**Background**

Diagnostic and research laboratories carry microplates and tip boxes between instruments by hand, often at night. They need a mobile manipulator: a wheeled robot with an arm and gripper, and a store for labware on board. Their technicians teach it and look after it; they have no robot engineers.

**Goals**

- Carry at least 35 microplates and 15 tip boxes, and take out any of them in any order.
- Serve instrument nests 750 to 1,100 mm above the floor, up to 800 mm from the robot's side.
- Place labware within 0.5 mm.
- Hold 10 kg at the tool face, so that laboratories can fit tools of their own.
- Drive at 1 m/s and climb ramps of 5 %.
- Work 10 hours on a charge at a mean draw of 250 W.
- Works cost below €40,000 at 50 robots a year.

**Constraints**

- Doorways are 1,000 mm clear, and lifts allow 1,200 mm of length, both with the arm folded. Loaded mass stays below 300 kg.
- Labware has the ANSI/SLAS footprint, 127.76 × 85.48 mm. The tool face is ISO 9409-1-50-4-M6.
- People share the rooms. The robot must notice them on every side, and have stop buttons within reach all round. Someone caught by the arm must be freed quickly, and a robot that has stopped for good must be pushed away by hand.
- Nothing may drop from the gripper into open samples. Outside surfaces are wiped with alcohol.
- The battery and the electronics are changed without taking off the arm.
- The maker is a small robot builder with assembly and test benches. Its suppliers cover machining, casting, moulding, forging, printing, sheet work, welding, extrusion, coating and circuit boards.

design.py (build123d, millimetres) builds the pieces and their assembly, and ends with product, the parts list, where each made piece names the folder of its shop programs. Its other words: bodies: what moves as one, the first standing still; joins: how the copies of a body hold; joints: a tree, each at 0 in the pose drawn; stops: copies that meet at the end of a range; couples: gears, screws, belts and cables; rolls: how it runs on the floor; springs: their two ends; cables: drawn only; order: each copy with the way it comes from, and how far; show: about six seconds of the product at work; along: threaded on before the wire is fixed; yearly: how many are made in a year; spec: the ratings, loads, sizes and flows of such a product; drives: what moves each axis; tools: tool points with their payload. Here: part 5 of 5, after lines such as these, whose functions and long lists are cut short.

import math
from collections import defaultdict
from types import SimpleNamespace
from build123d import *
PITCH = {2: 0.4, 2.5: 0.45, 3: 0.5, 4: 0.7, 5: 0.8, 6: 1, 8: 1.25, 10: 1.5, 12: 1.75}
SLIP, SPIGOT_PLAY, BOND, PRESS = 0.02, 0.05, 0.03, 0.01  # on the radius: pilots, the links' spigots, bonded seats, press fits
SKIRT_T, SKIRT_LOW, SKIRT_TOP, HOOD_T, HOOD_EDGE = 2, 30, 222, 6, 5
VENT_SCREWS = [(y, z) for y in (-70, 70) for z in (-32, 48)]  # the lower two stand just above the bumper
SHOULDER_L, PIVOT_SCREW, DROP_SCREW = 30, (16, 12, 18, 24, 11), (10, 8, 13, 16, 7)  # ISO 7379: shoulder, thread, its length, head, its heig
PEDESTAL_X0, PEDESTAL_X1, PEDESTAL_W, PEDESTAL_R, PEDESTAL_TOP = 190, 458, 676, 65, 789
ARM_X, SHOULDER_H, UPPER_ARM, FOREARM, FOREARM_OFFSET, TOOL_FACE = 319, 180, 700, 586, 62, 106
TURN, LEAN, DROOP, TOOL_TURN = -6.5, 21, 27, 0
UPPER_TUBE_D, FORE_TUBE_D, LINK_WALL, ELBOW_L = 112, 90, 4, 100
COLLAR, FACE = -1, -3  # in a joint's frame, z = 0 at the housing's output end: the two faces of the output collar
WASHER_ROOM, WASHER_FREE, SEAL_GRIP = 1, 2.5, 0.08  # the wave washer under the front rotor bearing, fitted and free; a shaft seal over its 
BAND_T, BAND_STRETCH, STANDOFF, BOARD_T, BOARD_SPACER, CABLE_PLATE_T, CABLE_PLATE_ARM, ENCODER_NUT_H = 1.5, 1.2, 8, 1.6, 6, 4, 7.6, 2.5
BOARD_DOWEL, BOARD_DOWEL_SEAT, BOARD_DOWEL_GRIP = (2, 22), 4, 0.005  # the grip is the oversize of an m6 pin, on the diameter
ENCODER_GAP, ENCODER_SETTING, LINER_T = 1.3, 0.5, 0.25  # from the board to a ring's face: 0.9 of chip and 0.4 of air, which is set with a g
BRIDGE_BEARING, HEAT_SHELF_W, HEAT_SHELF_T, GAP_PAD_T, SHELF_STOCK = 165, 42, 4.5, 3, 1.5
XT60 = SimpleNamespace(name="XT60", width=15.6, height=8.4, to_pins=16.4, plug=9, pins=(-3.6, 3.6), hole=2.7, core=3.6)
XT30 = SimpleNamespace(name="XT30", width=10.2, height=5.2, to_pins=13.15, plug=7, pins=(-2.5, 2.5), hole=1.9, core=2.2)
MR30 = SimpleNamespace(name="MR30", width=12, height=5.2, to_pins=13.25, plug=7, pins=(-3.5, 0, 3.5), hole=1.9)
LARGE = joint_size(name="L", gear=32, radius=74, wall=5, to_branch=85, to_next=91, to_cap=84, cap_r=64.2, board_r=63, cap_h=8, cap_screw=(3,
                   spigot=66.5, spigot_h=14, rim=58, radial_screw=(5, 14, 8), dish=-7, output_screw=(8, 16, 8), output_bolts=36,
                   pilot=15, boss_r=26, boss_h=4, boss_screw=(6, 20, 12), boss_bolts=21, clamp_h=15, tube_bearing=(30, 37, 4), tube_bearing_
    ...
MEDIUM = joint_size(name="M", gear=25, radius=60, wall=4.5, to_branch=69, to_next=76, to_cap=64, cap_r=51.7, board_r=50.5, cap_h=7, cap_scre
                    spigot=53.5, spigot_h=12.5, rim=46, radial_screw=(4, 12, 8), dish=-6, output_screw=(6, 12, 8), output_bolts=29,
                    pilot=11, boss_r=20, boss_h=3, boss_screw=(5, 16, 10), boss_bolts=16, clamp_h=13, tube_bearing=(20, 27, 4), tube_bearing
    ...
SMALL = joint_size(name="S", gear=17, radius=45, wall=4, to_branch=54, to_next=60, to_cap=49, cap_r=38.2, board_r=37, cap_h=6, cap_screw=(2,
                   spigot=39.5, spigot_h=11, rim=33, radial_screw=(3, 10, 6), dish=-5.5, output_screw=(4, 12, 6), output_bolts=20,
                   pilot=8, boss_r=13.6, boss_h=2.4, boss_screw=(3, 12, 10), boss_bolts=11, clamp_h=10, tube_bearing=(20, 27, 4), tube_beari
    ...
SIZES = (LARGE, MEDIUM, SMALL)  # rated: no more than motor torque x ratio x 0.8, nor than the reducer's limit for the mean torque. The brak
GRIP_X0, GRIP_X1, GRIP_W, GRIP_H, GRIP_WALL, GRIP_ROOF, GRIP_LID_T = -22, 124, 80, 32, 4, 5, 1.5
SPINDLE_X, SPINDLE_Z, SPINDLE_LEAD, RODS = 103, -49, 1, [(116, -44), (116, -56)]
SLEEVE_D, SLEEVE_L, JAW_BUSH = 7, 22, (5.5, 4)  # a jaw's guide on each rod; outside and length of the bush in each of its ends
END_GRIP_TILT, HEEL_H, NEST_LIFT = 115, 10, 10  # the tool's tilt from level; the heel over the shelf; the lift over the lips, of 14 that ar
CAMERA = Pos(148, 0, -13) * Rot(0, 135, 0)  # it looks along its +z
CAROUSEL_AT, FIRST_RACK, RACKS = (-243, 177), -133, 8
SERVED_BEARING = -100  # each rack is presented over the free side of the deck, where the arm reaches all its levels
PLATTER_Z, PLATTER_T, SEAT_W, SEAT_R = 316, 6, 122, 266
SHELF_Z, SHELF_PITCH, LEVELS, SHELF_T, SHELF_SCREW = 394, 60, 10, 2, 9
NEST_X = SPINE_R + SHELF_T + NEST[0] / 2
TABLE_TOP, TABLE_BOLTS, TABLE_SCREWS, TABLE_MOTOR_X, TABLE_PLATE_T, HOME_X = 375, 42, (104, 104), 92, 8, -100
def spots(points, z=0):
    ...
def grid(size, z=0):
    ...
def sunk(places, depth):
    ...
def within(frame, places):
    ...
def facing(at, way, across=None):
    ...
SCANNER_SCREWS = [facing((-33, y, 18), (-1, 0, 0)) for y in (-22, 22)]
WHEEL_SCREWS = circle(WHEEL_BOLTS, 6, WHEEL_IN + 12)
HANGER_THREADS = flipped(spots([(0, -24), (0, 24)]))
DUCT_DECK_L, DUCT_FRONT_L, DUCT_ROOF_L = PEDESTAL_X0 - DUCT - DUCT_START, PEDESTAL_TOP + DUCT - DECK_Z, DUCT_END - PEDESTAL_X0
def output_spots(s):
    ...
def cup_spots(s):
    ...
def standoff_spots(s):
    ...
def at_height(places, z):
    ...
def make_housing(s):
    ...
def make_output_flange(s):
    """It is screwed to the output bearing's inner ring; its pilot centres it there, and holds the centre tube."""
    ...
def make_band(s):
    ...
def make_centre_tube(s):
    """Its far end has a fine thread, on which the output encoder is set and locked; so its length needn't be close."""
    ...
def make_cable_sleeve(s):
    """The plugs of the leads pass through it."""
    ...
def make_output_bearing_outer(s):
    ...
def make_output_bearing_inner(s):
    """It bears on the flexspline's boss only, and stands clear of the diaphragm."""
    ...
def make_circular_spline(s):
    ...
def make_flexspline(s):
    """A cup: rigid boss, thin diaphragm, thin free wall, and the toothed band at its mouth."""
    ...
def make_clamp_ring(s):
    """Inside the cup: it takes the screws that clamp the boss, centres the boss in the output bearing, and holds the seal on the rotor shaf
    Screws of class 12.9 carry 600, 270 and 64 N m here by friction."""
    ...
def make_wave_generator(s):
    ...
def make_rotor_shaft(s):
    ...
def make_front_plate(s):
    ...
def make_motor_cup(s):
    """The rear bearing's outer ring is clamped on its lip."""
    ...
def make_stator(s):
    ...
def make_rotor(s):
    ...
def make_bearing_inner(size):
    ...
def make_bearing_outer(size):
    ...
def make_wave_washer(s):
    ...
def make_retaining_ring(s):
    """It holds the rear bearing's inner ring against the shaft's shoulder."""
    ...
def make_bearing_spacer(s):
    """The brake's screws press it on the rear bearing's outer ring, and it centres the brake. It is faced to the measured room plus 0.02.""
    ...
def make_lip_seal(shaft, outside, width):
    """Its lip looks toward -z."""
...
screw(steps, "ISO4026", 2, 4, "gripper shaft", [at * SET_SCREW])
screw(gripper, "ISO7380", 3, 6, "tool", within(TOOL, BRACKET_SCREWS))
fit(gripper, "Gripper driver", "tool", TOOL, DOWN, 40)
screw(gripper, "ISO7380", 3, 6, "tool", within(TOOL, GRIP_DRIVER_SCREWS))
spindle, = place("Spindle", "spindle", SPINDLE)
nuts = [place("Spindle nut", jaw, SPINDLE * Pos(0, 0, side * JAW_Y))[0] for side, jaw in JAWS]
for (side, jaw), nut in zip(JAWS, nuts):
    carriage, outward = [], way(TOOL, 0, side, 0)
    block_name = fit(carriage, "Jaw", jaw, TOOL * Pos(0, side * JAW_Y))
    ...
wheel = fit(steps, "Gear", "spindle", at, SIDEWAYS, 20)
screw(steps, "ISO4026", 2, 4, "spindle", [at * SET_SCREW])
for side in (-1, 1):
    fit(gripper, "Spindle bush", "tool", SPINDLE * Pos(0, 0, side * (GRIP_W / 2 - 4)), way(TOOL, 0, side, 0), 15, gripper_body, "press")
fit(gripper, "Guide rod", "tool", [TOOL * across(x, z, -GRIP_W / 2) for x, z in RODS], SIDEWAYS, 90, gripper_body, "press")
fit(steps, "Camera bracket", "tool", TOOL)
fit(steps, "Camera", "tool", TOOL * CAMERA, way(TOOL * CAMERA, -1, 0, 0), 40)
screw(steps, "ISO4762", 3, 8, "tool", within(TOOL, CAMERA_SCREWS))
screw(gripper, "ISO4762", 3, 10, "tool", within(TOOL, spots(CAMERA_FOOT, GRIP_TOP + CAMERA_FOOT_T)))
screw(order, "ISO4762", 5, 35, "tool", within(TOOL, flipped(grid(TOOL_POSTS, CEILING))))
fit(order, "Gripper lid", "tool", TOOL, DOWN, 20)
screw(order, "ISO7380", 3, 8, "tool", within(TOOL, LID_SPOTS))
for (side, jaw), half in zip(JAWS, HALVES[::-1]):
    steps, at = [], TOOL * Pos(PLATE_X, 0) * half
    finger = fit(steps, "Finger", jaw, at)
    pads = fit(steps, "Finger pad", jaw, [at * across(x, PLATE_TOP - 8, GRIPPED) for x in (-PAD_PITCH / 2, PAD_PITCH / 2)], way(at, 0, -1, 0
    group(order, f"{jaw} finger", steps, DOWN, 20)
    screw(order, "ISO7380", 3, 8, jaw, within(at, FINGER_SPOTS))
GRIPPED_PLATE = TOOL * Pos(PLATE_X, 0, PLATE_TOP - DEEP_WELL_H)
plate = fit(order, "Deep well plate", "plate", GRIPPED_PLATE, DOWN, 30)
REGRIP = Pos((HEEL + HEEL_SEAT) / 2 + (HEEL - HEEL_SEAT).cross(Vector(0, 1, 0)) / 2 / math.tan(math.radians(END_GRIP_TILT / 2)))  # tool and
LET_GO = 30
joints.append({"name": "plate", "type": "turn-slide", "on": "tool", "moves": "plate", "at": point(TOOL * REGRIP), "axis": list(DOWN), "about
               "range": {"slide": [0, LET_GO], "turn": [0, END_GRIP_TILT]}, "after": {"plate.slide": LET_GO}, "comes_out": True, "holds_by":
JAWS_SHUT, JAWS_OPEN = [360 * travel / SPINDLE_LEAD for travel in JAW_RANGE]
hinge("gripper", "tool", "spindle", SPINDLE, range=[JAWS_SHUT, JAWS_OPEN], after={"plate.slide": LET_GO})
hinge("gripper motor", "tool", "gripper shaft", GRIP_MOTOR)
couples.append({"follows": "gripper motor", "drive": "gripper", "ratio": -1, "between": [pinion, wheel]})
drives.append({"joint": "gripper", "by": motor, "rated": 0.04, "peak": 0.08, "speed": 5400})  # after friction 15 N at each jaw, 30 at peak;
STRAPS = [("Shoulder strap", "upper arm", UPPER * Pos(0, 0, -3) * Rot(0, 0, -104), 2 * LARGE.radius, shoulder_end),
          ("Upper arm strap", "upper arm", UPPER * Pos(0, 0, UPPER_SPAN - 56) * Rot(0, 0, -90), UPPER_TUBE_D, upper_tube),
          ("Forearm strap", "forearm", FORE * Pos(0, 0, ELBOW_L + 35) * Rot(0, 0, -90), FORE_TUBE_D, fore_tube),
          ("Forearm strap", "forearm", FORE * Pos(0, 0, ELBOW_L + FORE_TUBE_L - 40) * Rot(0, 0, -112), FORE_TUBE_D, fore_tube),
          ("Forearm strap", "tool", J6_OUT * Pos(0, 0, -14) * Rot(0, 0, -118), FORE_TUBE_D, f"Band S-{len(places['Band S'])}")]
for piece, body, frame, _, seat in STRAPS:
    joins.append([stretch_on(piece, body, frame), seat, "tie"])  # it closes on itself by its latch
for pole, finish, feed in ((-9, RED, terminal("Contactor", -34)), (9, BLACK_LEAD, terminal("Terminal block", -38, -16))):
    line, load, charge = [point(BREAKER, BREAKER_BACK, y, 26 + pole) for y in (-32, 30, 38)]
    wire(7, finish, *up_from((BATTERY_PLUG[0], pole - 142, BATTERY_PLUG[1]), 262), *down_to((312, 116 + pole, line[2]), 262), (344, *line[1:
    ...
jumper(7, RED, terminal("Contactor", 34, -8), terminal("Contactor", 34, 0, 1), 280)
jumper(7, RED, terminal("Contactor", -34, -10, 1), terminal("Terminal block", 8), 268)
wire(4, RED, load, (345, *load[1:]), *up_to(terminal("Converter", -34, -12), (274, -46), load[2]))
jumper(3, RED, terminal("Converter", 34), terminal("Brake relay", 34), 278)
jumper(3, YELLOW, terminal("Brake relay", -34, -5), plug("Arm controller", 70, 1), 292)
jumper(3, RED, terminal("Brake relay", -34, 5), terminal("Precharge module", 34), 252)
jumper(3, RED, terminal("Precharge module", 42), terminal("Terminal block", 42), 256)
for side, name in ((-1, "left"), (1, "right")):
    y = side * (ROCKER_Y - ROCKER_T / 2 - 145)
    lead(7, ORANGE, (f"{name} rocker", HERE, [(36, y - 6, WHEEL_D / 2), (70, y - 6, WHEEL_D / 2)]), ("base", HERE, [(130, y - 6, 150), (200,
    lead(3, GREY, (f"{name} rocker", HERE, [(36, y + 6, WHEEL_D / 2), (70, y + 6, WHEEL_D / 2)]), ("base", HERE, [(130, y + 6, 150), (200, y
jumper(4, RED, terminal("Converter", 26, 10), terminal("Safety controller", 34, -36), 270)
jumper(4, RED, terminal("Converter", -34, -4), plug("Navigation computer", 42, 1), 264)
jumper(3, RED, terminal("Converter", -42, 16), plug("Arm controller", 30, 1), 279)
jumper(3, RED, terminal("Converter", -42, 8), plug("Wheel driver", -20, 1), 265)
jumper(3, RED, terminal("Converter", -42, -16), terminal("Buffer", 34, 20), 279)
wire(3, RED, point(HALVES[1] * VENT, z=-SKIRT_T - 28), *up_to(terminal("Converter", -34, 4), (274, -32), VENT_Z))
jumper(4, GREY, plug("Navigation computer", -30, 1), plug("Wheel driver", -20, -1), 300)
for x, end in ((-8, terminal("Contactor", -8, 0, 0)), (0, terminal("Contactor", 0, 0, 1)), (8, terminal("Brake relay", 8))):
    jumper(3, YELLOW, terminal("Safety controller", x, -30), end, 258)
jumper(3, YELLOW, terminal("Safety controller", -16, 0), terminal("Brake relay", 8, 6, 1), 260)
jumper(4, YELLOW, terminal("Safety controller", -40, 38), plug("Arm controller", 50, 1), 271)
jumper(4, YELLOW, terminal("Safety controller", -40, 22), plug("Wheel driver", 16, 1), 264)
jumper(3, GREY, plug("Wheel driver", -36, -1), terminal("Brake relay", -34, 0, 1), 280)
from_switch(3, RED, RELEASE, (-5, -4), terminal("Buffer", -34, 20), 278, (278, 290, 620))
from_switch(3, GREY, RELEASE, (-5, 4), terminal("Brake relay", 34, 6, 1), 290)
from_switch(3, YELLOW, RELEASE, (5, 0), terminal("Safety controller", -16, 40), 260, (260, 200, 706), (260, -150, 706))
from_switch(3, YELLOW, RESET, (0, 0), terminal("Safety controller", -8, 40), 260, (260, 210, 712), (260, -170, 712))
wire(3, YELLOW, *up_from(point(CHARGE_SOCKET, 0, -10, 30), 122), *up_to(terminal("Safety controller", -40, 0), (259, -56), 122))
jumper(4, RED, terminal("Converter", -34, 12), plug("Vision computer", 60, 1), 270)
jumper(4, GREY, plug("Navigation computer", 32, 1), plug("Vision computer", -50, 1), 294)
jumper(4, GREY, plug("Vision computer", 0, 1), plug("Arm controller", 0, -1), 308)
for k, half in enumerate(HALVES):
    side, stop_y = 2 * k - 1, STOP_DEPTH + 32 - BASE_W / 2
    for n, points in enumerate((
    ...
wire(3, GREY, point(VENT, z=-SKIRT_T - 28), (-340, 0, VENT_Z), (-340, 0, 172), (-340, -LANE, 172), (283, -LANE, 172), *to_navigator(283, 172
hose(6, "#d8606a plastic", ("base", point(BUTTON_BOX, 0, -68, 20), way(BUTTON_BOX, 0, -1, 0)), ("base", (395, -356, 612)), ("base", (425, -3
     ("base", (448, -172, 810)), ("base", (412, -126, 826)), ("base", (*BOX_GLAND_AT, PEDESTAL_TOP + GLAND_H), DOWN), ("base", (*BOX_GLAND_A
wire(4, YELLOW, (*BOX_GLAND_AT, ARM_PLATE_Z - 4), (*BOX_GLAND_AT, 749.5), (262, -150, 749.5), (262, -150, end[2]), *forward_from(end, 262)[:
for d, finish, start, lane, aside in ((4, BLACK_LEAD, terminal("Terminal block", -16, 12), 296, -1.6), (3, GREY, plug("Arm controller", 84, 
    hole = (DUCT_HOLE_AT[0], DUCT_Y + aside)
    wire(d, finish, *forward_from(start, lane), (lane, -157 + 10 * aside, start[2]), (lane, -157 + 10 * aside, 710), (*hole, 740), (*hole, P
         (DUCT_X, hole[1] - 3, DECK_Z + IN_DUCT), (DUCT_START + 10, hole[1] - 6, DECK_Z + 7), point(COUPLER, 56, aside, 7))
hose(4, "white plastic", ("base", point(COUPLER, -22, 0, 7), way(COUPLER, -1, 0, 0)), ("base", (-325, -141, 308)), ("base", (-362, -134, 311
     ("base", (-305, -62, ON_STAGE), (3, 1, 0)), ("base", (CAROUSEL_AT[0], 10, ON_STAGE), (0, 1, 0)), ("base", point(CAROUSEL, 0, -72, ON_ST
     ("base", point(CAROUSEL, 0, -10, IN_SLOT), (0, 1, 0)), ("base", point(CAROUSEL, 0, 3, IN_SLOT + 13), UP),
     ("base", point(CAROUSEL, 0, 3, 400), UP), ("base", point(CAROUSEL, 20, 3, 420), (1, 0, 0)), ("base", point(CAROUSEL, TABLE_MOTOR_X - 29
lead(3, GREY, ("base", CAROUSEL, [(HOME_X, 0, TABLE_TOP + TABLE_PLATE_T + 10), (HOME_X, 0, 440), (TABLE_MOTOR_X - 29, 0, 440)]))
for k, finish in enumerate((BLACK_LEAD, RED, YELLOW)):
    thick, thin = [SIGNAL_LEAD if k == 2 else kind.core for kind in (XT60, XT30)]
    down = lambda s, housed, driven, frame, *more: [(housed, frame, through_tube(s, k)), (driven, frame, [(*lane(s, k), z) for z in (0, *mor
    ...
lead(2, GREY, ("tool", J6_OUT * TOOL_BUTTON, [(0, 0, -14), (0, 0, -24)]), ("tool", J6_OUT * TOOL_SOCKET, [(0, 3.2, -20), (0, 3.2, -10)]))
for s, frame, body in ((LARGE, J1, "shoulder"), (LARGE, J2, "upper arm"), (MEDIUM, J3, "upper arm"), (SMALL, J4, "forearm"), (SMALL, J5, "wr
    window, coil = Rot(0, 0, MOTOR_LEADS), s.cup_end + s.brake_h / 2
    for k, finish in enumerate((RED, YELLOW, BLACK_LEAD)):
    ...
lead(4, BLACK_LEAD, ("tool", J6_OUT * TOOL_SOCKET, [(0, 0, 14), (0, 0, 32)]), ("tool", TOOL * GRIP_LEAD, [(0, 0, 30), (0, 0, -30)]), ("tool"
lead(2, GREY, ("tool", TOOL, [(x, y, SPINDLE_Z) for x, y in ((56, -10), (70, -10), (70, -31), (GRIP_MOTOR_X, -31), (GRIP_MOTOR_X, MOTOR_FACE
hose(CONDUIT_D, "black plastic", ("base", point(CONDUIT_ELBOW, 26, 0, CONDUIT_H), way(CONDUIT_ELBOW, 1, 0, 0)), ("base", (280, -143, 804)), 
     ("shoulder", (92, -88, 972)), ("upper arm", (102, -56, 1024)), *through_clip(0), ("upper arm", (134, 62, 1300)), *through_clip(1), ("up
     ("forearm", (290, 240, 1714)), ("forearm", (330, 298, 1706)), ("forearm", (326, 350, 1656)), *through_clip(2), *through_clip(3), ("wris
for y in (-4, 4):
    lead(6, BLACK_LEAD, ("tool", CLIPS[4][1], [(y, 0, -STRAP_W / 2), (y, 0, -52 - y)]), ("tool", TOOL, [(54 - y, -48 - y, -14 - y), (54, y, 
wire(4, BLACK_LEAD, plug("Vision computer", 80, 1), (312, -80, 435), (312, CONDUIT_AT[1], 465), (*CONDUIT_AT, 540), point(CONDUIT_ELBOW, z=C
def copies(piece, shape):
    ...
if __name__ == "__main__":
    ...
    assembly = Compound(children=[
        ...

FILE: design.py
        *copies("Clamp ring L", make_clamp_ring(LARGE)),  # Clamp ring L
        *copies("Wave generator L", make_wave_generator(LARGE)),  # Wave generator L
        *copies("Brake L", make_brake(LARGE)),  # Brake L
        *copies("Brake hub L", make_brake_hub(LARGE)),  # Brake hub L
        *copies("Standoff", make_standoff()),  # Standoff
        *copies("Dowel 2x22", make_pin(*BOARD_DOWEL)),  # Dowel 2x22
        *copies("Board spacer", make_board_spacer()),  # Board spacer
        *copies("Bearing 6706 outer", make_bearing_outer(LARGE.tube_bearing)),  # Bearing 6706 outer
        *copies("Bearing 6706 inner", make_bearing_inner(LARGE.tube_bearing)),  # Bearing 6706 inner
        *copies("Motor encoder L", make_motor_encoder(LARGE)),  # Motor encoder L
        *copies("Housing L", make_housing(LARGE)),  # Housing L
        *copies("Output bearing outer L", make_output_bearing_outer(LARGE)),  # Output bearing outer L
        *copies("Output bearing inner L", make_output_bearing_inner(LARGE)),  # Output bearing inner L
        *copies("Output flange L", make_output_flange(LARGE)),  # Output flange L
        *copies("Centre tube L", make_centre_tube(LARGE)),  # Centre tube L
        *copies("Cable sleeve L", make_cable_sleeve(LARGE)),  # Cable sleeve L
        *copies("Driver board L", make_driver_board(LARGE)),  # Driver board L
        *copies("Socket XT60", make_power_socket(XT60)),  # Socket XT60
        *copies("Socket XT30", make_power_socket(XT30)),  # Socket XT30
        *copies("Socket MR30", make_power_socket(MR30)),  # Socket MR30
        *copies("Socket PH3", make_small_socket(3)),  # Socket PH3
        *copies("Socket PH2", make_small_socket(2)),  # Socket PH2
        *copies("Output encoder L", make_output_encoder(LARGE)),  # Output encoder L
        *copies("Encoder nut L", make_encoder_nut(LARGE)),  # Encoder nut L
        *copies("Cable plate L", make_cable_plate(LARGE)),  # Cable plate L
        *copies("Cap L", make_cap(LARGE)),  # Cap L
        *copies("O-ring L", make_o_ring(LARGE)),  # O-ring L
        *copies("Cap ring L", make_cap_ring(LARGE)),  # Cap ring L
        *copies("Band L", make_band(LARGE)),  # Band L
        *copies("Shoulder end", make_shoulder_end()),  # Shoulder end
        *copies("Upper tube", make_upper_tube()),  # Upper tube
        *copies("Elbow end", make_elbow_end()),  # Elbow end
        *copies("Motor cup M", make_motor_cup(MEDIUM)),  # Motor cup M
        *copies("Bearing 6804 outer", make_bearing_outer(MEDIUM.bearing)),  # Bearing 6804 outer
        *copies("Bearing 6804 inner", make_bearing_inner(MEDIUM.bearing)),  # Bearing 6804 inner
        *copies("Stator M", make_stator(MEDIUM)),  # Stator M
        *copies("Rotor shaft M", make_rotor_shaft(MEDIUM)),  # Rotor shaft M
        *copies("Rotor M", make_rotor(MEDIUM)),  # Rotor M
        *copies("Front plate M", make_front_plate(MEDIUM)),  # Front plate M
        *copies("Shaft seal M", make_shaft_seal(MEDIUM)),  # Shaft seal M
        *copies("Nose seal M", make_lip_seal(*MEDIUM.nose_seal)),  # Nose seal M
        *copies("Wave washer M", make_wave_washer(MEDIUM)),  # Wave washer M
        *copies("Retaining ring M", make_retaining_ring(MEDIUM)),  # Retaining ring M
        *copies("Bearing spacer M", make_bearing_spacer(MEDIUM)),  # Bearing spacer M
        *copies("Gap pad M", make_gap_pad(MEDIUM)),  # Gap pad M
        *copies("Circular spline M", make_circular_spline(MEDIUM)),  # Circular spline M
        *copies("Flexspline M", make_flexspline(MEDIUM)),  # Flexspline M
        *copies("Clamp ring M", make_clamp_ring(MEDIUM)),  # Clamp ring M
        *copies("Wave generator M", make_wave_generator(MEDIUM)),  # Wave generator M
        *copies("Brake M", make_brake(MEDIUM)),  # Brake M
        *copies("Brake hub M", make_brake_hub(MEDIUM)),  # Brake hub M
        *copies("Motor encoder M", make_motor_encoder(MEDIUM)),  # Motor encoder M
        *copies("Housing M", make_housing(MEDIUM)),  # Housing M
        *copies("Output bearing outer M", make_output_bearing_outer(MEDIUM)),  # Output bearing outer M
        *copies("Output bearing inner M", make_output_bearing_inner(MEDIUM)),  # Output bearing inner M
        *copies("Output flange M", make_output_flange(MEDIUM)),  # Output flange M
        *copies("Centre tube M", make_centre_tube(MEDIUM)),  # Centre tube M
        *copies("Cable sleeve M", make_cable_sleeve(MEDIUM)),  # Cable sleeve M
        *copies("Driver board M", make_driver_board(MEDIUM)),  # Driver board M
        *copies("Output encoder M", make_output_encoder(MEDIUM)),  # Output encoder M
        *copies("Encoder nut M", make_encoder_nut(MEDIUM)),  # Encoder nut M
        *copies("Cable plate M", make_cable_plate(MEDIUM)),  # Cable plate M
        *copies("Cap M", make_cap(MEDIUM)),  # Cap M
        *copies("O-ring M", make_o_ring(MEDIUM)),  # O-ring M
        *copies("Cap ring M", make_cap_ring(MEDIUM)),  # Cap ring M
        *copies("Band M", make_band(MEDIUM)),  # Band M
        *copies("Elbow", make_elbow()),  # Elbow
        *copies("Fore tube", make_fore_tube()),  # Fore tube
        *copies("Wrist end", make_wrist_end()),  # Wrist end
        *copies("Motor cup S", make_motor_cup(SMALL)),  # Motor cup S
        *copies("Bearing 6704 outer", make_bearing_outer(SMALL.bearing)),  # Bearing 6704 outer
        *copies("Bearing 6704 inner", make_bearing_inner(SMALL.bearing)),  # Bearing 6704 inner
        *copies("Stator S", make_stator(SMALL)),  # Stator S
        *copies("Rotor shaft S", make_rotor_shaft(SMALL)),  # Rotor shaft S
        *copies("Rotor S", make_rotor(SMALL)),  # Rotor S
        *copies("Front plate S", make_front_plate(SMALL)),  # Front plate S
        *copies("Shaft seal S", make_shaft_seal(SMALL)),  # Shaft seal S
        *copies("Nose seal S", make_lip_seal(*SMALL.nose_seal)),  # Nose seal S
        *copies("Wave washer S", make_wave_washer(SMALL)),  # Wave washer S
        *copies("Retaining ring S", make_retaining_ring(SMALL)),  # Retaining ring S
        *copies("Bearing spacer S", make_bearing_spacer(SMALL)),  # Bearing spacer S
        *copies("Circular spline S", make_circular_spline(SMALL)),  # Circular spline S
        *copies("Flexspline S", make_flexspline(SMALL)),  # Flexspline S
        *copies("Clamp ring S", make_clamp_ring(SMALL)),  # Clamp ring S
        *copies("Wave generator S", make_wave_generator(SMALL)),  # Wave generator S
        *copies("Brake S", make_brake(SMALL)),  # Brake S
        *copies("Brake hub S", make_brake_hub(SMALL)),  # Brake hub S
        *copies("Motor encoder S", make_motor_encoder(SMALL)),  # Motor encoder S
        *copies("Housing S", make_housing(SMALL)),  # Housing S
        *copies("Output bearing outer S", make_output_bearing_outer(SMALL)),  # Output bearing outer S
        *copies("Output bearing inner S", make_output_bearing_inner(SMALL)),  # Output bearing inner S
        *copies("Output flange S", make_output_flange(SMALL)),  # Output flange S
        *copies("Centre tube S", make_centre_tube(SMALL)),  # Centre tube S
        *copies("Cable sleeve S", make_cable_sleeve(SMALL)),  # Cable sleeve S
        *copies("Driver board S", make_driver_board(SMALL)),  # Driver board S
        *copies("Output encoder S", make_output_encoder(SMALL)),  # Output encoder S
        *copies("Encoder nut S", make_encoder_nut(SMALL)),  # Encoder nut S
        *copies("Cable plate S", make_cable_plate(SMALL)),  # Cable plate S
        *copies("Cap S", make_cap(SMALL)),  # Cap S
        *copies("O-ring S", make_o_ring(SMALL)),  # O-ring S
        *copies("Cap ring S", make_cap_ring(SMALL)),  # Cap ring S
        *copies("Band S", make_band(SMALL)),  # Band S
        *copies("Tool flange", make_tool_flange()),  # Tool flange
        *copies("Dowel 6x12", make_pin(6, 12)),  # Dowel 6x12
        *copies("Tool button", make_tool_button()),  # Tool button
        *copies("Tool socket", make_tool_socket()),  # Tool socket
        *copies("Tool adapter", make_tool_adapter()),  # Tool adapter
        *copies("Tool post", make_tool_post()),  # Tool post
        *copies("Gripper body", make_gripper_body()),  # Gripper body
        *copies("Lead bush", make_lead_bush()),  # Lead bush
        *copies("Motor bracket", make_motor_bracket()),  # Motor bracket
        *copies("Gripper motor", make_gripper_motor()),  # Gripper motor
        *copies("Gripper shaft", make_gripper_shaft()),  # Gripper shaft
        *copies("Gear", make_gear()),  # Gear
        *copies("Gripper driver", make_gripper_driver()),  # Gripper driver
        *copies("Spindle", make_spindle()),  # Spindle
        *copies("Spindle nut", make_spindle_nut()),  # Spindle nut
        *copies("Jaw", make_jaw()),  # Jaw
        *copies("Jaw sleeve", make_jaw_sleeve()),  # Jaw sleeve
        *copies("Jaw bush", make_bush(*JAW_BUSH, PRESS)),  # Jaw bush
        *copies("Spindle bush", make_bush(7, 8)),  # Spindle bush
        *copies("Guide rod", make_pin(4, GRIP_W)),  # Guide rod
        *copies("Camera bracket", make_camera_bracket()),  # Camera bracket
        *copies("Camera", make_camera()),  # Camera
        *copies("Gripper lid", make_gripper_lid()),  # Gripper lid
        *copies("Finger", make_finger()),  # Finger
        *copies("Finger pad", make_finger_pad()),  # Finger pad
        *copies("Shoulder strap", make_strap(2 * LARGE.radius)),  # Shoulder strap
        *copies("Upper arm strap", make_strap(UPPER_TUBE_D)),  # Upper arm strap
        *copies("Forearm strap", make_strap(FORE_TUBE_D)),  # Forearm strap
        *copies("Black screw M10x30", make_screw("ISO10642", 10, 30)),  # Black screw M10x30
        *copies("Black screw M4x6", make_screw("ISO7380", 4, 6)),  # Black screw M4x6
        *copies("Black screw M6x20", make_screw("ISO10642", 6, 20)),  # Black screw M6x20
        *copies("Button screw M3x6", make_screw("ISO7380", 3, 6)),  # Button screw M3x6
        *copies("Button screw M3x8", make_screw("ISO7380", 3, 8)),  # Button screw M3x8
        *copies("Button screw M4x10", make_screw("ISO7380", 4, 10)),  # Button screw M4x10
        *copies("Button screw M4x12", make_screw("ISO7380", 4, 12)),  # Button screw M4x12
        *copies("Button screw M4x16", make_screw("ISO7380", 4, 16)),  # Button screw M4x16
        *copies("Button screw M4x6", make_screw("ISO7380", 4, 6)),  # Button screw M4x6
        *copies("Button screw M4x8", make_screw("ISO7380", 4, 8)),  # Button screw M4x8
        *copies("Button screw M5x8", make_screw("ISO7380", 5, 8)),  # Button screw M5x8
        *copies("Button screw M6x12", make_screw("ISO7380", 6, 12)),  # Button screw M6x12
        *copies("Cap screw M10x40", make_screw("ISO4762", 10, 40)),  # Cap screw M10x40
        *copies("Cap screw M2x5", make_screw("ISO4762", 2, 5)),  # Cap screw M2x5
        *copies("Cap screw M2x8", make_screw("ISO4762", 2, 8)),  # Cap screw M2x8
        *copies("Cap screw M3x10", make_screw("ISO4762", 3, 10)),  # Cap screw M3x10
        *copies("Cap screw M3x12", make_screw("ISO4762", 3, 12)),  # Cap screw M3x12
        *copies("Cap screw M3x16", make_screw("ISO4762", 3, 16)),  # Cap screw M3x16
        *copies("Cap screw M3x8", make_screw("ISO4762", 3, 8)),  # Cap screw M3x8
        *copies("Cap screw M4x12", make_screw("ISO4762", 4, 12)),  # Cap screw M4x12
        *copies("Cap screw M4x16", make_screw("ISO4762", 4, 16)),  # Cap screw M4x16
        *copies("Cap screw M4x6", make_screw("ISO4762", 4, 6)),  # Cap screw M4x6
        *copies("Cap screw M4x8", make_screw("ISO4762", 4, 8)),  # Cap screw M4x8
        *copies("Cap screw M5x16", make_screw("ISO4762", 5, 16)),  # Cap screw M5x16
        *copies("Cap screw M5x20", make_screw("ISO4762", 5, 20)),  # Cap screw M5x20
        *copies("Cap screw M5x35", make_screw("ISO4762", 5, 35)),  # Cap screw M5x35
        *copies("Cap screw M6x10", make_screw("ISO4762", 6, 10)),  # Cap screw M6x10
        *copies("Cap screw M6x12", make_screw("ISO4762", 6, 12)),  # Cap screw M6x12
        *copies("Cap screw M6x16", make_screw("ISO4762", 6, 16)),  # Cap screw M6x16
        *copies("Cap screw M6x20", make_screw("ISO4762", 6, 20)),  # Cap screw M6x20
        *copies("Cap screw M6x25", make_screw("ISO4762", 6, 25)),  # Cap screw M6x25
        *copies("Cap screw M6x6", make_screw("ISO4762", 6, 6)),  # Cap screw M6x6
        *copies("Cap screw M8x12", make_screw("ISO4762", 8, 12)),  # Cap screw M8x12
        *copies("Cap screw M8x16", make_screw("ISO4762", 8, 16)),  # Cap screw M8x16
        *copies("Cap screw M8x30", make_screw("ISO4762", 8, 30)),  # Cap screw M8x30
        *copies("Countersunk screw M3x10", make_screw("ISO10642", 3, 10)),  # Countersunk screw M3x10
        *copies("Countersunk screw M3x12", make_screw("ISO10642", 3, 12)),  # Countersunk screw M3x12
        *copies("Countersunk screw M3x16", make_screw("ISO10642", 3, 16)),  # Countersunk screw M3x16
        *copies("Countersunk screw M3x20", make_screw("ISO10642", 3, 20)),  # Countersunk screw M3x20
        *copies("Countersunk screw M3x25", make_screw("ISO10642", 3, 25)),  # Countersunk screw M3x25
        *copies("Countersunk screw M4x12", make_screw("ISO10642", 4, 12)),  # Countersunk screw M4x12
        *copies("Countersunk screw M4x16", make_screw("ISO10642", 4, 16)),  # Countersunk screw M4x16
        *copies("Countersunk screw M5x14", make_screw("ISO10642", 5, 14)),  # Countersunk screw M5x14
        *copies("Countersunk screw M5x16", make_screw("ISO10642", 5, 16)),  # Countersunk screw M5x16
        *copies("Countersunk screw M6x20", make_screw("ISO10642", 6, 20)),  # Countersunk screw M6x20
        *copies("Set screw M2x4", make_screw("ISO4026", 2, 4)),  # Set screw M2x4
    ])


# ======================================================================== product
WHITE, ALUMINIUM, STEEL = "#f2f1ec paint", "aluminium 6061-T6", "mild steel S235"
SHEET_ALUMINIUM, SHEET_STEEL, FRAME, BLACK = "aluminium 5052-H32", "steel DC01", "dark grey paint", "black plastic"


def made(name, material, finish):
    return {name: {"folder": name.lower().replace(" ", "_"), "material": material, "finish": finish}}


def bought(names, what, finish, grams, **more):
    """One bought part; or the parts of one unit, each with its finish and mass."""
    if isinstance(names, str):
        names, finish, grams = [names], [finish], [grams]
    return {name: {"bought": what, "finish": colour, "grams": mass, **more} for name, colour, mass in zip(names, finish, grams)}


def threads(mouths, thread, depth, male=False, pitch=None):
    return [{"male": male, "d": thread, "pitch": pitch or PITCH[thread], "from": point(mouth), "to": point(mouth, z=-depth)} for mouth in mouths]


pieces = {}
for name in ("Floor plate", "Top plate", "Chassis post", "Deck post", "Castor bridge", "Drive lug", "Drive carrier", "Spring bracket", "Skirt lug", "Frame foot", "Frame post", "Arm plate"):
    pieces |= made(name, STEEL, FRAME)
for name in ("Corner skirt", "Side skirt", "Hood top", "Neck", "Screw tab", "Wheel cover", "Scanner cover", "Cover top"):
    pieces |= made(name, SHEET_ALUMINIUM, WHITE)
for name in ("Hatch", "Pedestal shell", "Pedestal roof", "Panel frame", "Service panel"):
    pieces |= made(name, SHEET_STEEL, WHITE)
for name in ("Antenna niche", "Stop cup", "Bumper clamp", "Camera bracket"):
    pieces |= made(name, "PA12", WHITE)
for name in ("Deck", "Deck lid", "Rim landing", "Arm foot", "Shoulder end", "Elbow end", "Wrist end", "Upper tube", "Fore tube"):
    pieces |= made(name, ALUMINIUM, WHITE)
for name in ("Rocker", "Spring seat", "Spring guide", "Wheel hub", "Back plate", "Tool flange", "Tool adapter", "Tool post", "Gripper body", "Gripper lid", "Jaw",
             "Column", "Table plate", "Platter", "Steady post", "Spine", "Rack foot", "Gusset"):
    pieces |= made(name, ALUMINIUM, "aluminium")
for name in ("Stage", "Steady"):
    pieces |= made(name, ALUMINIUM, "black paint")
for name, material, finish in (("Deck rim", "aluminium 6063-T6", WHITE), ("Elbow", "aluminium A356", WHITE), ("Rocker bush", "phosphor bronze", "bronze"), ("Wheel spring", "spring steel", "blackened steel"),
                               ("Scanner bracket", SHEET_STEEL, "zinc steel"), ("Motor bracket", SHEET_STEEL, "zinc steel"), ("Finger", SHEET_STEEL, "black paint"), ("Finger pad", "silicone", "black rubber"),
                               ("Gear", "brass C360", "brass"), ("Shelf", SHEET_ALUMINIUM, "aluminium"), ("Stop well", "PA12", "#f0dc3c paint"), ("Jaw sleeve", "stainless steel 303", "stainless steel")):
    pieces |= made(name, material, finish)

for s in SIZES:
    n, g, (bore, outside, width) = s.name, s.grams, s.bearing
    for name, material, finish in (("Housing", "aluminium A356", WHITE), ("Output flange", ALUMINIUM, "aluminium"), ("Centre tube", "stainless steel 304", "stainless steel"), ("Rotor shaft", "alloy steel 42CrMo4", "blackened steel"),
                                   ("Front plate", ALUMINIUM, "aluminium"), ("Motor cup", ALUMINIUM, "aluminium"), ("Driver board", "FR4", "green plastic"), ("Cable plate", ALUMINIUM, "aluminium"),
                                   ("Clamp ring", "steel C45", "blackened steel"), ("Bearing spacer", ALUMINIUM, "aluminium"),
                                   ("Cap", "acetal (POM)", "#f2f1ec plastic"), ("Cap ring", ALUMINIUM, "#f07828 paint")):
        pieces |= made(f"{name} {n}", material, finish)
    reducer = [f"Circular spline {n}", f"Flexspline {n}", f"Wave generator {n}"]
    pieces |= bought(reducer, f"strain wave reducer size {s.gear}, cup type with a boss of {2 * s.boss_r:g} x {2 * s.pilot}, {s.ratio}:1, mean torque up to {s.mean_limit} N m", ["steel"] * 3, [g["spline"], g["flex"], g["wave"]])
    pieces[reducer[0]]["threads"] = threads(at_height(cup_spots(s), s.gear_end), s.cup_screw[0], 10)
    pieces |= bought([f"Output bearing outer {n}", f"Output bearing inner {n}"], f"sealed crossed roller bearing {2 * s.pilot} x {2 * s.spigot:g} x {s.cross_h + 1} with fixing holes", ["steel"] * 2, [g["outer"], g["inner"]])
    pieces[f"Output bearing inner {n}"]["threads"] = threads(at_height(output_spots(s), COLLAR), s.output_screw[0], s.cross_h)
    pieces |= bought([f"Stator {n}", f"Rotor {n}"], f"frameless motor {2 * s.stator_r:g} x {s.stator_h:g}, 48 V {s.watts} W, {s.torque} N m at {s.amps[0]} A, with MR30 plug", ["copper", "blackened steel"], [g["stator"], g["rotor"]])
    pieces |= bought([f"Brake {n}", f"Brake hub {n}"], f"spring-applied brake 48 V {s.holding} N m, with centring and encoder mount", ["blackened steel", "steel"], [g["brake"], g["hub"]])
    pieces[f"Brake {n}"]["threads"] = threads(standoff_spots(s), 3, 7)
    nonius = f"magnetic nonius ring {2 * s.encoder_r}, {s.poles}/{s.poles - 1} pole pairs, axial, on a hub"
    pieces |= bought(f"Motor encoder {n}", f"{nonius} for a set screw", "blackened steel", g["encoder"], threads=threads([encoder_set_screw(s)], 2, 3.2))
    pieces |= bought(f"Output encoder {n}", f"{nonius} M{s.tube[0]} x {s.tube_pitch}", "blackened steel", g["encoder"],
                     threads=threads([Pos(0, 0, s.steady_top)], s.tube[0], s.steady_top - s.board_top - ENCODER_GAP, pitch=s.tube_pitch))
    pieces |= bought(f"Encoder nut {n}", f"slotted ring nut M{s.tube[0]} x {s.tube_pitch}", "brass", 3, threads=threads([Pos(0, 0, s.steady_top + ENCODER_NUT_H)], s.tube[0], ENCODER_NUT_H, pitch=s.tube_pitch))
    pieces[f"Centre tube {n}"]["threads"] = threads([Pos(0, 0, s.tube_end)], s.tube[0], s.tube_end - s.board_top, True, s.tube_pitch)
    pieces |= bought(f"Cable sleeve {n}", f"insulating sleeve {s.tube[0] - 2 * s.tube[1]:g} x {LINER_T}", "white plastic", round(s.tube[0] * s.tube_end / 1100), material="PET")
    pieces |= bought(f"Shaft seal {n}", f"radial shaft seal {bore} x {2 * s.seal_r:g} x {s.seal_h}", "black rubber", 3, material="rubber NBR")
    pieces |= bought(f"Nose seal {n}", "radial shaft seal {} x {} x {}".format(*s.nose_seal), "black rubber", 2, material="rubber NBR")
    pieces |= bought(f"Wave washer {n}", f"wave spring washer for the preload of a {outside} mm bearing, {WASHER_FREE} free, {WASHER_ROOM} fitted", "blackened steel", 0.5, material="spring steel", flexible=True)
    pieces |= bought(f"Retaining ring {n}", f"light retaining ring (circlip) for a {bore} mm shaft", "blackened steel", 0.5, material="spring steel", flexible=True)
    if s.heat_shelf:
        pieces |= bought(f"Gap pad {n}", f"soft thermal pad {GAP_PAD_T} thick, 3 W/m K, cut to shape", "#7f93b0 rubber", 4, material="silicone")
    pieces |= bought(f"Band {n}", f"flat sealing band {2 * s.radius} x {BAND_T}", "#ecebe5 rubber", s.radius // 6, material="silicone")
    pieces[f"O-ring {n}"] = {"bought": "ORING {:g}x{:g}".format(*o_ring_size(s))}
    for number, size, grams in ((s.bearing_name, s.bearing, g["bearing"]), (s.tube_bearing_name, s.tube_bearing, 6)):
        rings = [f"Bearing {number} {which}" for which in ("inner", "outer")]
        if number == MEDIUM.bearing_name:
            pieces |= {name: {"bought": f"BEARING {number}"} for name in rings}
        else:
            pieces |= bought(rings, "deep groove ball bearing {}, {} x {} x {}".format(number, *size), ["steel"] * 2, [grams / 3, grams * 2 / 3])

pieces |= bought(["Castor plate", "Castor fork", "Castor wheel"], "swivel castor 75 x 30, 150 kg, polyurethane", ["zinc steel", "zinc steel", "dark grey plastic"], [330, 320, 210])
pieces |= bought(["Wheel gearmotor", "Wheel flange"], "servo gearmotor 48 V 400 W with spring-applied brake 24 V 7 W, encoder and 20:1 flange planetary gearbox", ["black paint", "steel"], [3100, 450])
pieces |= bought("Tyre", "polyurethane tyre 180 x 50 x 150", "#b5482a rubber", 480, material="TPU")
for name, (shoulder, thread, length, _, _), grams in (("Pivot screw", PIVOT_SCREW, 100), ("Drop screw", DROP_SCREW, 34)):
    pieces |= bought(name, f"shoulder screw ISO 7379 {shoulder} x {SHOULDER_L}, M{thread}", "blackened steel", grams, threads=threads([HERE], thread, length, True))
pieces |= bought("Battery", "LiFePO4 battery 48 V 60 Ah, 60 A, with protection board, fuse and thermistor", "#28324a paint", 27000)
pieces |= bought("Wheel driver", "dual servo driver 48 V 2 x 25 A with 24 V logic supply, brake output, brake resistor, safe stop inputs and safe torque off", "black paint", 750)
pieces |= bought("Navigation computer", "navigation computer 24 V 30 W with inertial sensor and Wi-Fi", "dark grey paint", 1000)
pieces |= bought("Arm controller", "six-axis arm controller 48 V 30 A, 60 A peak, with fuse, 24 V logic supply, CAN with 120 ohm terminator, safe stop inputs, standstill monitor and brake resistor", "light grey paint", 2100)
pieces |= bought("Vision computer", "vision computer 24 V 25 W", "dark grey paint", 900)
pieces |= bought("DIN rail", "DIN rail TH 35 x 7.5", "zinc steel", 110)
pieces |= bought("Main breaker", "two-pole DC circuit breaker 63 A, in housing with brass inserts", "light grey plastic", 320, threads=threads(HANGER_THREADS, 4, 8))
pieces |= bought("Contactor", "safety contactor 60 A DC, coil 24 V", "dark grey plastic", 420)
pieces |= bought("Brake relay", "safety relay with two forced contacts in series, 48 V DC 2 A with fuse, coil 24 V", "yellow plastic", 130)
pieces |= bought("Precharge module", "DIN rail component terminal with a 56 ohm PTC inrush limiter and a blocking diode 100 V 3 A in series", "grey plastic", 40)
pieces |= bought("End clamp", "end clamp for DIN rail TH 35", "grey plastic", 15)
pieces |= bought("Terminal block", "fused distribution terminal block 48 V 80 A", "grey plastic", 180)
pieces |= bought("Converter", "DC/DC converter 48 V to 24 V 10 A, with input fuse", "aluminium", 620)
pieces |= bought("Buffer", "DIN rail buffer module 24 V 1.3 Ah, sealed lead cells with their own charger and fuse", "light grey plastic", 1800)
pieces |= bought("Safety controller", "two-channel safety controller 24 V 6 W, with instant and delayed outputs", "yellow plastic", 480)
pieces |= bought(["Scanner", "Scanner window"], "safety laser scanner 270 degrees 24 V 4 W, with Ethernet data output", ["light grey plastic", BLACK], [200, 50])
pieces |= bought("Charge socket", "finger-safe charge socket 48 V 30 A with fuse, interlock contact and brass inserts", BLACK, 90, threads=threads(HANGER_THREADS, 4, 8))
pieces |= bought("Loudspeaker", "loudspeaker 8 ohm 5 W, on carrier with brass inserts", BLACK, 260, threads=threads(spots(VENT_SCREWS, -SKIRT_T), 4, 7))
pieces |= bought("Fan", "filter fan 24 V 3 W with finger guards, on carrier with brass inserts", BLACK, 190, threads=threads(spots(VENT_SCREWS, -SKIRT_T), 4, 7))
pieces |= bought("Hatch catch", "block magnet 40 x 20 x 10, ferrite", "dark grey plastic", 39)
pieces |= bought("Antenna", "Wi-Fi rod antenna with bulkhead elbow", BLACK, 15)
pieces |= bought("Stop button", "latching emergency stop button 22 mm, turn to release, two break contacts, 24 V", "#c8402e plastic", 55)
pieces |= bought("Light strip", "silicone LED strip 24 V 2 W", "#d8d8d2 plastic", 12)
pieces |= bought("Bumper", "contact safety edge 28 x 16, self-adhesive, 24 V", "black rubber", 520, material="rubber EPDM")
pieces |= bought(["Handle", "Handle grip"], "recessed spring handle 124 x 76", ["chrome", "black rubber"], [170, 15])
for name, length in (("Deck duct", DUCT_DECK_L), ("Front duct", DUCT_FRONT_L), ("Roof duct", DUCT_ROOF_L)):
    pieces |= bought(name, f"wiring duct 20 x 20 with closed walls, {length} long", "#bdbdb8 plastic", length // 9, material="PVC")
    pieces |= bought(f"{name} cover", f"snap-on cover for wiring duct 20, {length} long", "#bdbdb8 plastic", length // 20, material="PVC", flexible=True)
pieces |= bought("Duct end", "end cap for wiring duct 20 x 20", "#bdbdb8 plastic", 0.7, material="PVC")
pieces |= bought(["Lead coupler", "Lead plug"], "shielded in-line coupler with plug, 48 V 6 A and bus", ["nickel", BLACK], [25, 10])
pieces |= bought("Release switch", "selector switch 22 mm, one make and one break contact, 24 V 3 A", BLACK, 45)
pieces |= bought("Reset button", "flat push button 22 mm, 24 V", "#2a5cc8 plastic", 45)
pieces |= bought(["Lamp base", "Lamp dome"], "dome signal lamp 50 mm, 24 V 1 W", [BLACK, "white plastic"], [35, 20])
pieces |= bought(["Button box", "Box knob", "Box keys", "Box sleeve", "Box switch"], "button box with emergency stop, hold-to-run keys and a magnet in its back, 24 V",
                 ["#f0dc3c plastic", "#d23a32 plastic", "light grey plastic", BLACK, BLACK], [150, 20, 4, 4, 1])
pieces |= bought("Conduit elbow", "conduit elbow M20 for 21 mm smooth conduit, with lock nut", BLACK, 18)
pieces |= bought("Cable gland", "cable gland M12 x 1.5 for 3 to 6.5 mm", BLACK, 4)
pieces |= bought("Grommet", "cable grommet 12 x 3", "black rubber", 2, material="rubber")
pieces |= bought("Lead bush", "cable bush and grommet 4 x 7 x 9", "black rubber", 1, material="rubber")
pieces |= bought(["Rotary table", "Table output"], "hollow rotary actuator 130, 18:1, crossed roller bearing, with braked servo motor and driver 48 V 200 W", ["black paint", "steel"], [4000, 700])
pieces |= bought("Home switch", "inductive proximity switch M8 x 1, 4 mm range, 24 V", "nickel", 25, threads=threads([Pos(0, 0, TABLE_TOP + TABLE_PLATE_T)], 8, 45, True, 1))
pieces |= bought("Standoff", "hexagon standoff M3 x 8, male and female", "brass", 1, threads=threads([HERE], 3, 5, True) + threads([Pos(0, 0, STANDOFF)], 3, 6.5))
pieces |= bought("Board spacer", f"spacer sleeve 3.2 x 6 x {BOARD_SPACER}", "brass", 0.8, material="brass")
for kind, rating, grams in ((XT60, "30 A, 60 A peak", 8), (XT30, "15 A, 30 A peak", 3), (MR30, "15 A, 30 A peak", 4)):
    pieces |= bought(f"Socket {kind.name}", f"keyed right-angle board socket {kind.name}PW-M with plug, {rating}", "#e8c838 plastic", grams)
for pins in (2, 3):
    pieces |= bought(f"Socket PH{pins}", f"keyed board socket JST B{pins}B-PH-SM4-TB with plug, 100 V 2 A", "white plastic", 0.6)
pieces |= bought("Tool button", "teach push button 12 mm, 48 V", "grey plastic", 6)
pieces |= bought("Tool socket", "M8 tool socket with plug, 48 V with 1 A fuse, and CAN", "nickel", 8)
pieces |= bought(["Gripper motor", "Gripper shaft"], "gear motor 16 mm, 48 V 8 W, 900 rpm, with encoder", ["steel", "steel"], [45, 2])
pieces |= bought("Gripper driver", "miniature servo driver 48 V 1 A, CAN with 120 ohm terminator", BLACK, 25)
pieces |= bought(["Spindle", "Spindle nut"], f"left and right lead screw Tr6 x {SPINDLE_LEAD} with two dry-running polymer nuts", ["stainless steel", "#e4d9a8 plastic"], [13, 1])
pieces |= bought("Guide rod", f"hardened and ground shaft 4 m6 x {GRIP_W}", "steel", 8)
pieces |= bought("Jaw bush", "dry-running polymer bush 4 x {} x {}".format(*JAW_BUSH), "dark grey plastic", 0.07)
pieces |= bought("Spindle bush", "dry-running polymer bush 4 x 7 x 8", "dark grey plastic", 0.3)

pieces |= bought("Camera", "machine vision camera with lens and ring light, 24 V 6 W", "black paint", 230, threads=threads(sunk(within(CAMERA.inverse(), CAMERA_SCREWS), 4), 3, 6))
for name, _, _, diameter, _ in STRAPS:
    pieces |= bought(name, f"smooth silicone strap 25 with latch and plastic conduit clip, for a tube of {diameter}", "black rubber", 45, material="silicone")
for thread, pitch, height, grams in ((22, 1.5, 5, 2), (20, 1.5, 5, 1.5), (12, 1.5, 4, 1), (8, 1, 3, 1.5)):
    pieces |= bought(f"Lock nut M{thread}", f"panel lock nut M{thread} x {pitch:g}", BLACK if thread > 8 else "nickel", grams, threads=threads([HERE], thread, height, pitch=pitch))
for name, mouth, thread, pitch, length in (("Stop button", HERE, 22, 1.5, 31), ("Reset button", HERE, 22, 1.5, 31), ("Release switch", HERE, 22, 1.5, 31), ("Lamp base", HERE, 22, 1.5, 19), ("Conduit elbow", HERE, 20, 1.5, 10),
                                           ("Cable gland", HERE, 12, 1.5, 8), ("Antenna", facing((0, 24, 0), (0, -1, 0)), 8, 1, 8), ("Tool button", HERE, 12, 1, 14), ("Tool socket", HERE, 10, 1, 10)):
    pieces[name]["threads"] = threads([mouth], thread, length, True, pitch)
pieces["Wheel flange"]["threads"] = threads(sunk(WHEEL_SCREWS, 9), 6, 15)
pieces["Scanner"]["threads"] = threads(sunk(SCANNER_SCREWS, 3), 3, 7)
pieces["Rotary table"]["threads"] = threads(grid(TABLE_SCREWS, TABLE_TOP), 6, 15)
pieces["Table output"]["threads"] = threads(sunk(TABLE_SPOTS, PLATTER_T), 5, 13)
pieces["Gripper motor"]["threads"] = threads(spots([(-5.5, 0), (5.5, 0)]), 2, 4)
for name, what, finish, grams in (("Tip box", "pipette tip box", "#dcdce0 plastic", 55), ("Tip tray", "tray of 96 pipette tips", "#2a2cc8 plastic", 45), ("Box lid", "tip box lid", "clear", 22),
                                  ("Blue box", "tall pipette tip box", "#5f78cf plastic", 110), ("Tube rack", "96-tube rack", "#1c18c0 plastic", 90), ("Rack lid", "tube rack lid", "clear", 18),
                                  ("Deep well plate", "96 deep-well plate", "#eeeee6 plastic", 110)):
    pieces |= bought(name, f"{what}, ANSI/SLAS", finish, grams, material="PP", prop=True)
for name, size in (("Dowel 8x20", "8x20"), ("Dowel 6x12", "6x12"), ("Dowel 5x12", "5x12"), ("Dowel 2x22", "2x22")):
    pieces[name] = {"bought": f"ISO2338 {size}"}
for name, (standard, thread, length, black) in screws.items():
    pieces[name] = {"bought": f"{standard} M{thread}x{length}", "finish": "blackened steel" if black else "stainless steel" if standard != "ISO4762" else "zinc steel"}


def arm_at(tool):
    """The arm's joint values that bring the tool face to that frame, with the elbow up."""
    axis, nose = Vector(way(tool)), Vector(way(tool, 1, 0, 0))
    wrist, aside = Vector(point(tool, z=TOOL_FACE)) - Vector(ARM_X, 0, PEDESTAL_TOP + SHOULDER_H), point(J1.inverse() * J6)[0]
    angle = lambda y, x: math.degrees(math.atan2(y, x))
    heading = angle(wrist.Y, wrist.X) % 360 - math.degrees(math.asin(aside / math.hypot(wrist.X, wrist.Y)))
    ahead, left = [Vector(way(Rot(0, 0, heading), *v)) for v in ((1, 0, 0), (0, 1, 0))]
    link = left.cross(axis).normalized()  # along J5
    knuckle = wrist - link * (SMALL.to_branch + SMALL.to_next)
    out, up = knuckle.dot(ahead), knuckle.Z
    span = math.hypot(out, up)
    lean = 90 - angle(up, out) - math.degrees(math.acos((UPPER_ARM ** 2 + span ** 2 - FOREARM ** 2) / (2 * UPPER_ARM * span)))
    droop = angle(UPPER_ARM * math.cos(math.radians(lean)) - up, out - UPPER_ARM * math.sin(math.radians(lean)))
    values = {"J1": heading - 90 - TURN, "J2": lean - LEAN, "J3": droop - lean - DROOP + LEAN, "J4": droop - DROOP + angle(link.Z, link.dot(ahead)),
              "J5": angle(axis.dot(left), axis.dot(link.cross(left))), "J6": angle(nose.dot(axis.cross(link)), nose.dot(link)) - 90 - TOOL_TURN}
    return {name: round(value, 3) for name, value in values.items()}


SERVED, INDEX = CAROUSEL * Rot(0, 0, SERVED_BEARING), SERVED_BEARING - FIRST_RACK - EMPTY_RACK * 360 / RACKS


def at_nest(level, lift=0.3, out=0, tilt=END_GRIP_TILT, back=0):
    """The joint values with the plate so far above and outside its nest, and the tool so far tilted and drawn back from it."""
    plate_at = SERVED * Pos(NEST_X + out, 0, SHELF_Z + level * SHELF_PITCH + lift)
    in_tool = Pos(0, 0, -back) * REGRIP * Rot(0, -tilt, 0) * REGRIP.inverse() * TOOL.inverse() * GRIPPED_PLATE
    return {**arm_at(plate_at * in_tool.inverse()), "plate.slide": back, "plate.turn": tilt}


def move(values, seconds):
    return [{"move": values, "seconds": seconds}]


def glide(stations, seconds):
    return [{"move": values, "seconds": round(seconds / len(stations), 3), "steady": True} for values in stations]


(TOP, LOWER), JAWS_CLEAR = EMPTY_LEVELS, 2 * JAWS_OPEN / 3
DRAW, TILTS = range(0, 141, 35), [*range(0, 55, 5), *[k / 2 for k in range(110, 2 * END_GRIP_TILT + 1, 5)]]
show = [*move({"roll": 500, "carousel": INDEX / 3}, 1.1), *move({"carousel": 2 * INDEX / 3, "J1": 18, "J2": 14, "J3": -22, "J4": -8, "J5": 14}, 1.1),
        *move({"carousel": INDEX, **at_nest(TOP, 130, tilt=0)}, 1.1), *move(at_nest(TOP, NEST_LIFT, tilt=0), 0.4), *move(at_nest(TOP, tilt=0), 0.2), *move({"gripper": JAWS_CLEAR}, 0.45),
        *glide([at_nest(TOP, tilt=0, back=back) for back in range(10, LET_GO, 10)], 0.1),
        *glide([at_nest(TOP, tilt=tilt, back=LET_GO) for tilt in TILTS], 1.4),
        *glide([at_nest(TOP, back=back) for back in range(0, LET_GO, 10)[::-1]], 0.15), *move({"gripper": 0}, 0.45),
        *glide([at_nest(TOP, NEST_LIFT, out) for out in DRAW], 0.5),
        *glide([at_nest(level, NEST_LIFT, DRAW[-1]) for level in range(LOWER, TOP)[::-1]], 0.6),
        *glide([at_nest(LOWER, NEST_LIFT, out) for out in DRAW[-2::-1]], 0.4), *move(at_nest(LOWER), 0.2), *move({"gripper": JAWS_CLEAR}, 0.45)]

product = {
    "name": "Lab sample transport mobile manipulator",
    "yearly": 50,
    "pieces": pieces,
    "bodies": dict(bodies),
    "joins": joins,
    "joints": joints,
    "couples": couples,
    "drives": drives,
    "stops": stops,
    "springs": springs,
    "cables": cables,
    "tools": [{"on": tool_flange, "at": point(TOOL), "payload_kg": 10}],
    "rolls": {"along": [-1, 0, 0], "wheels": wheels},
    "order": order,
    "show": show,
    "spec": {"grams": 230000, "volts": 48, "watts": 250, "run_hours": 10},
}
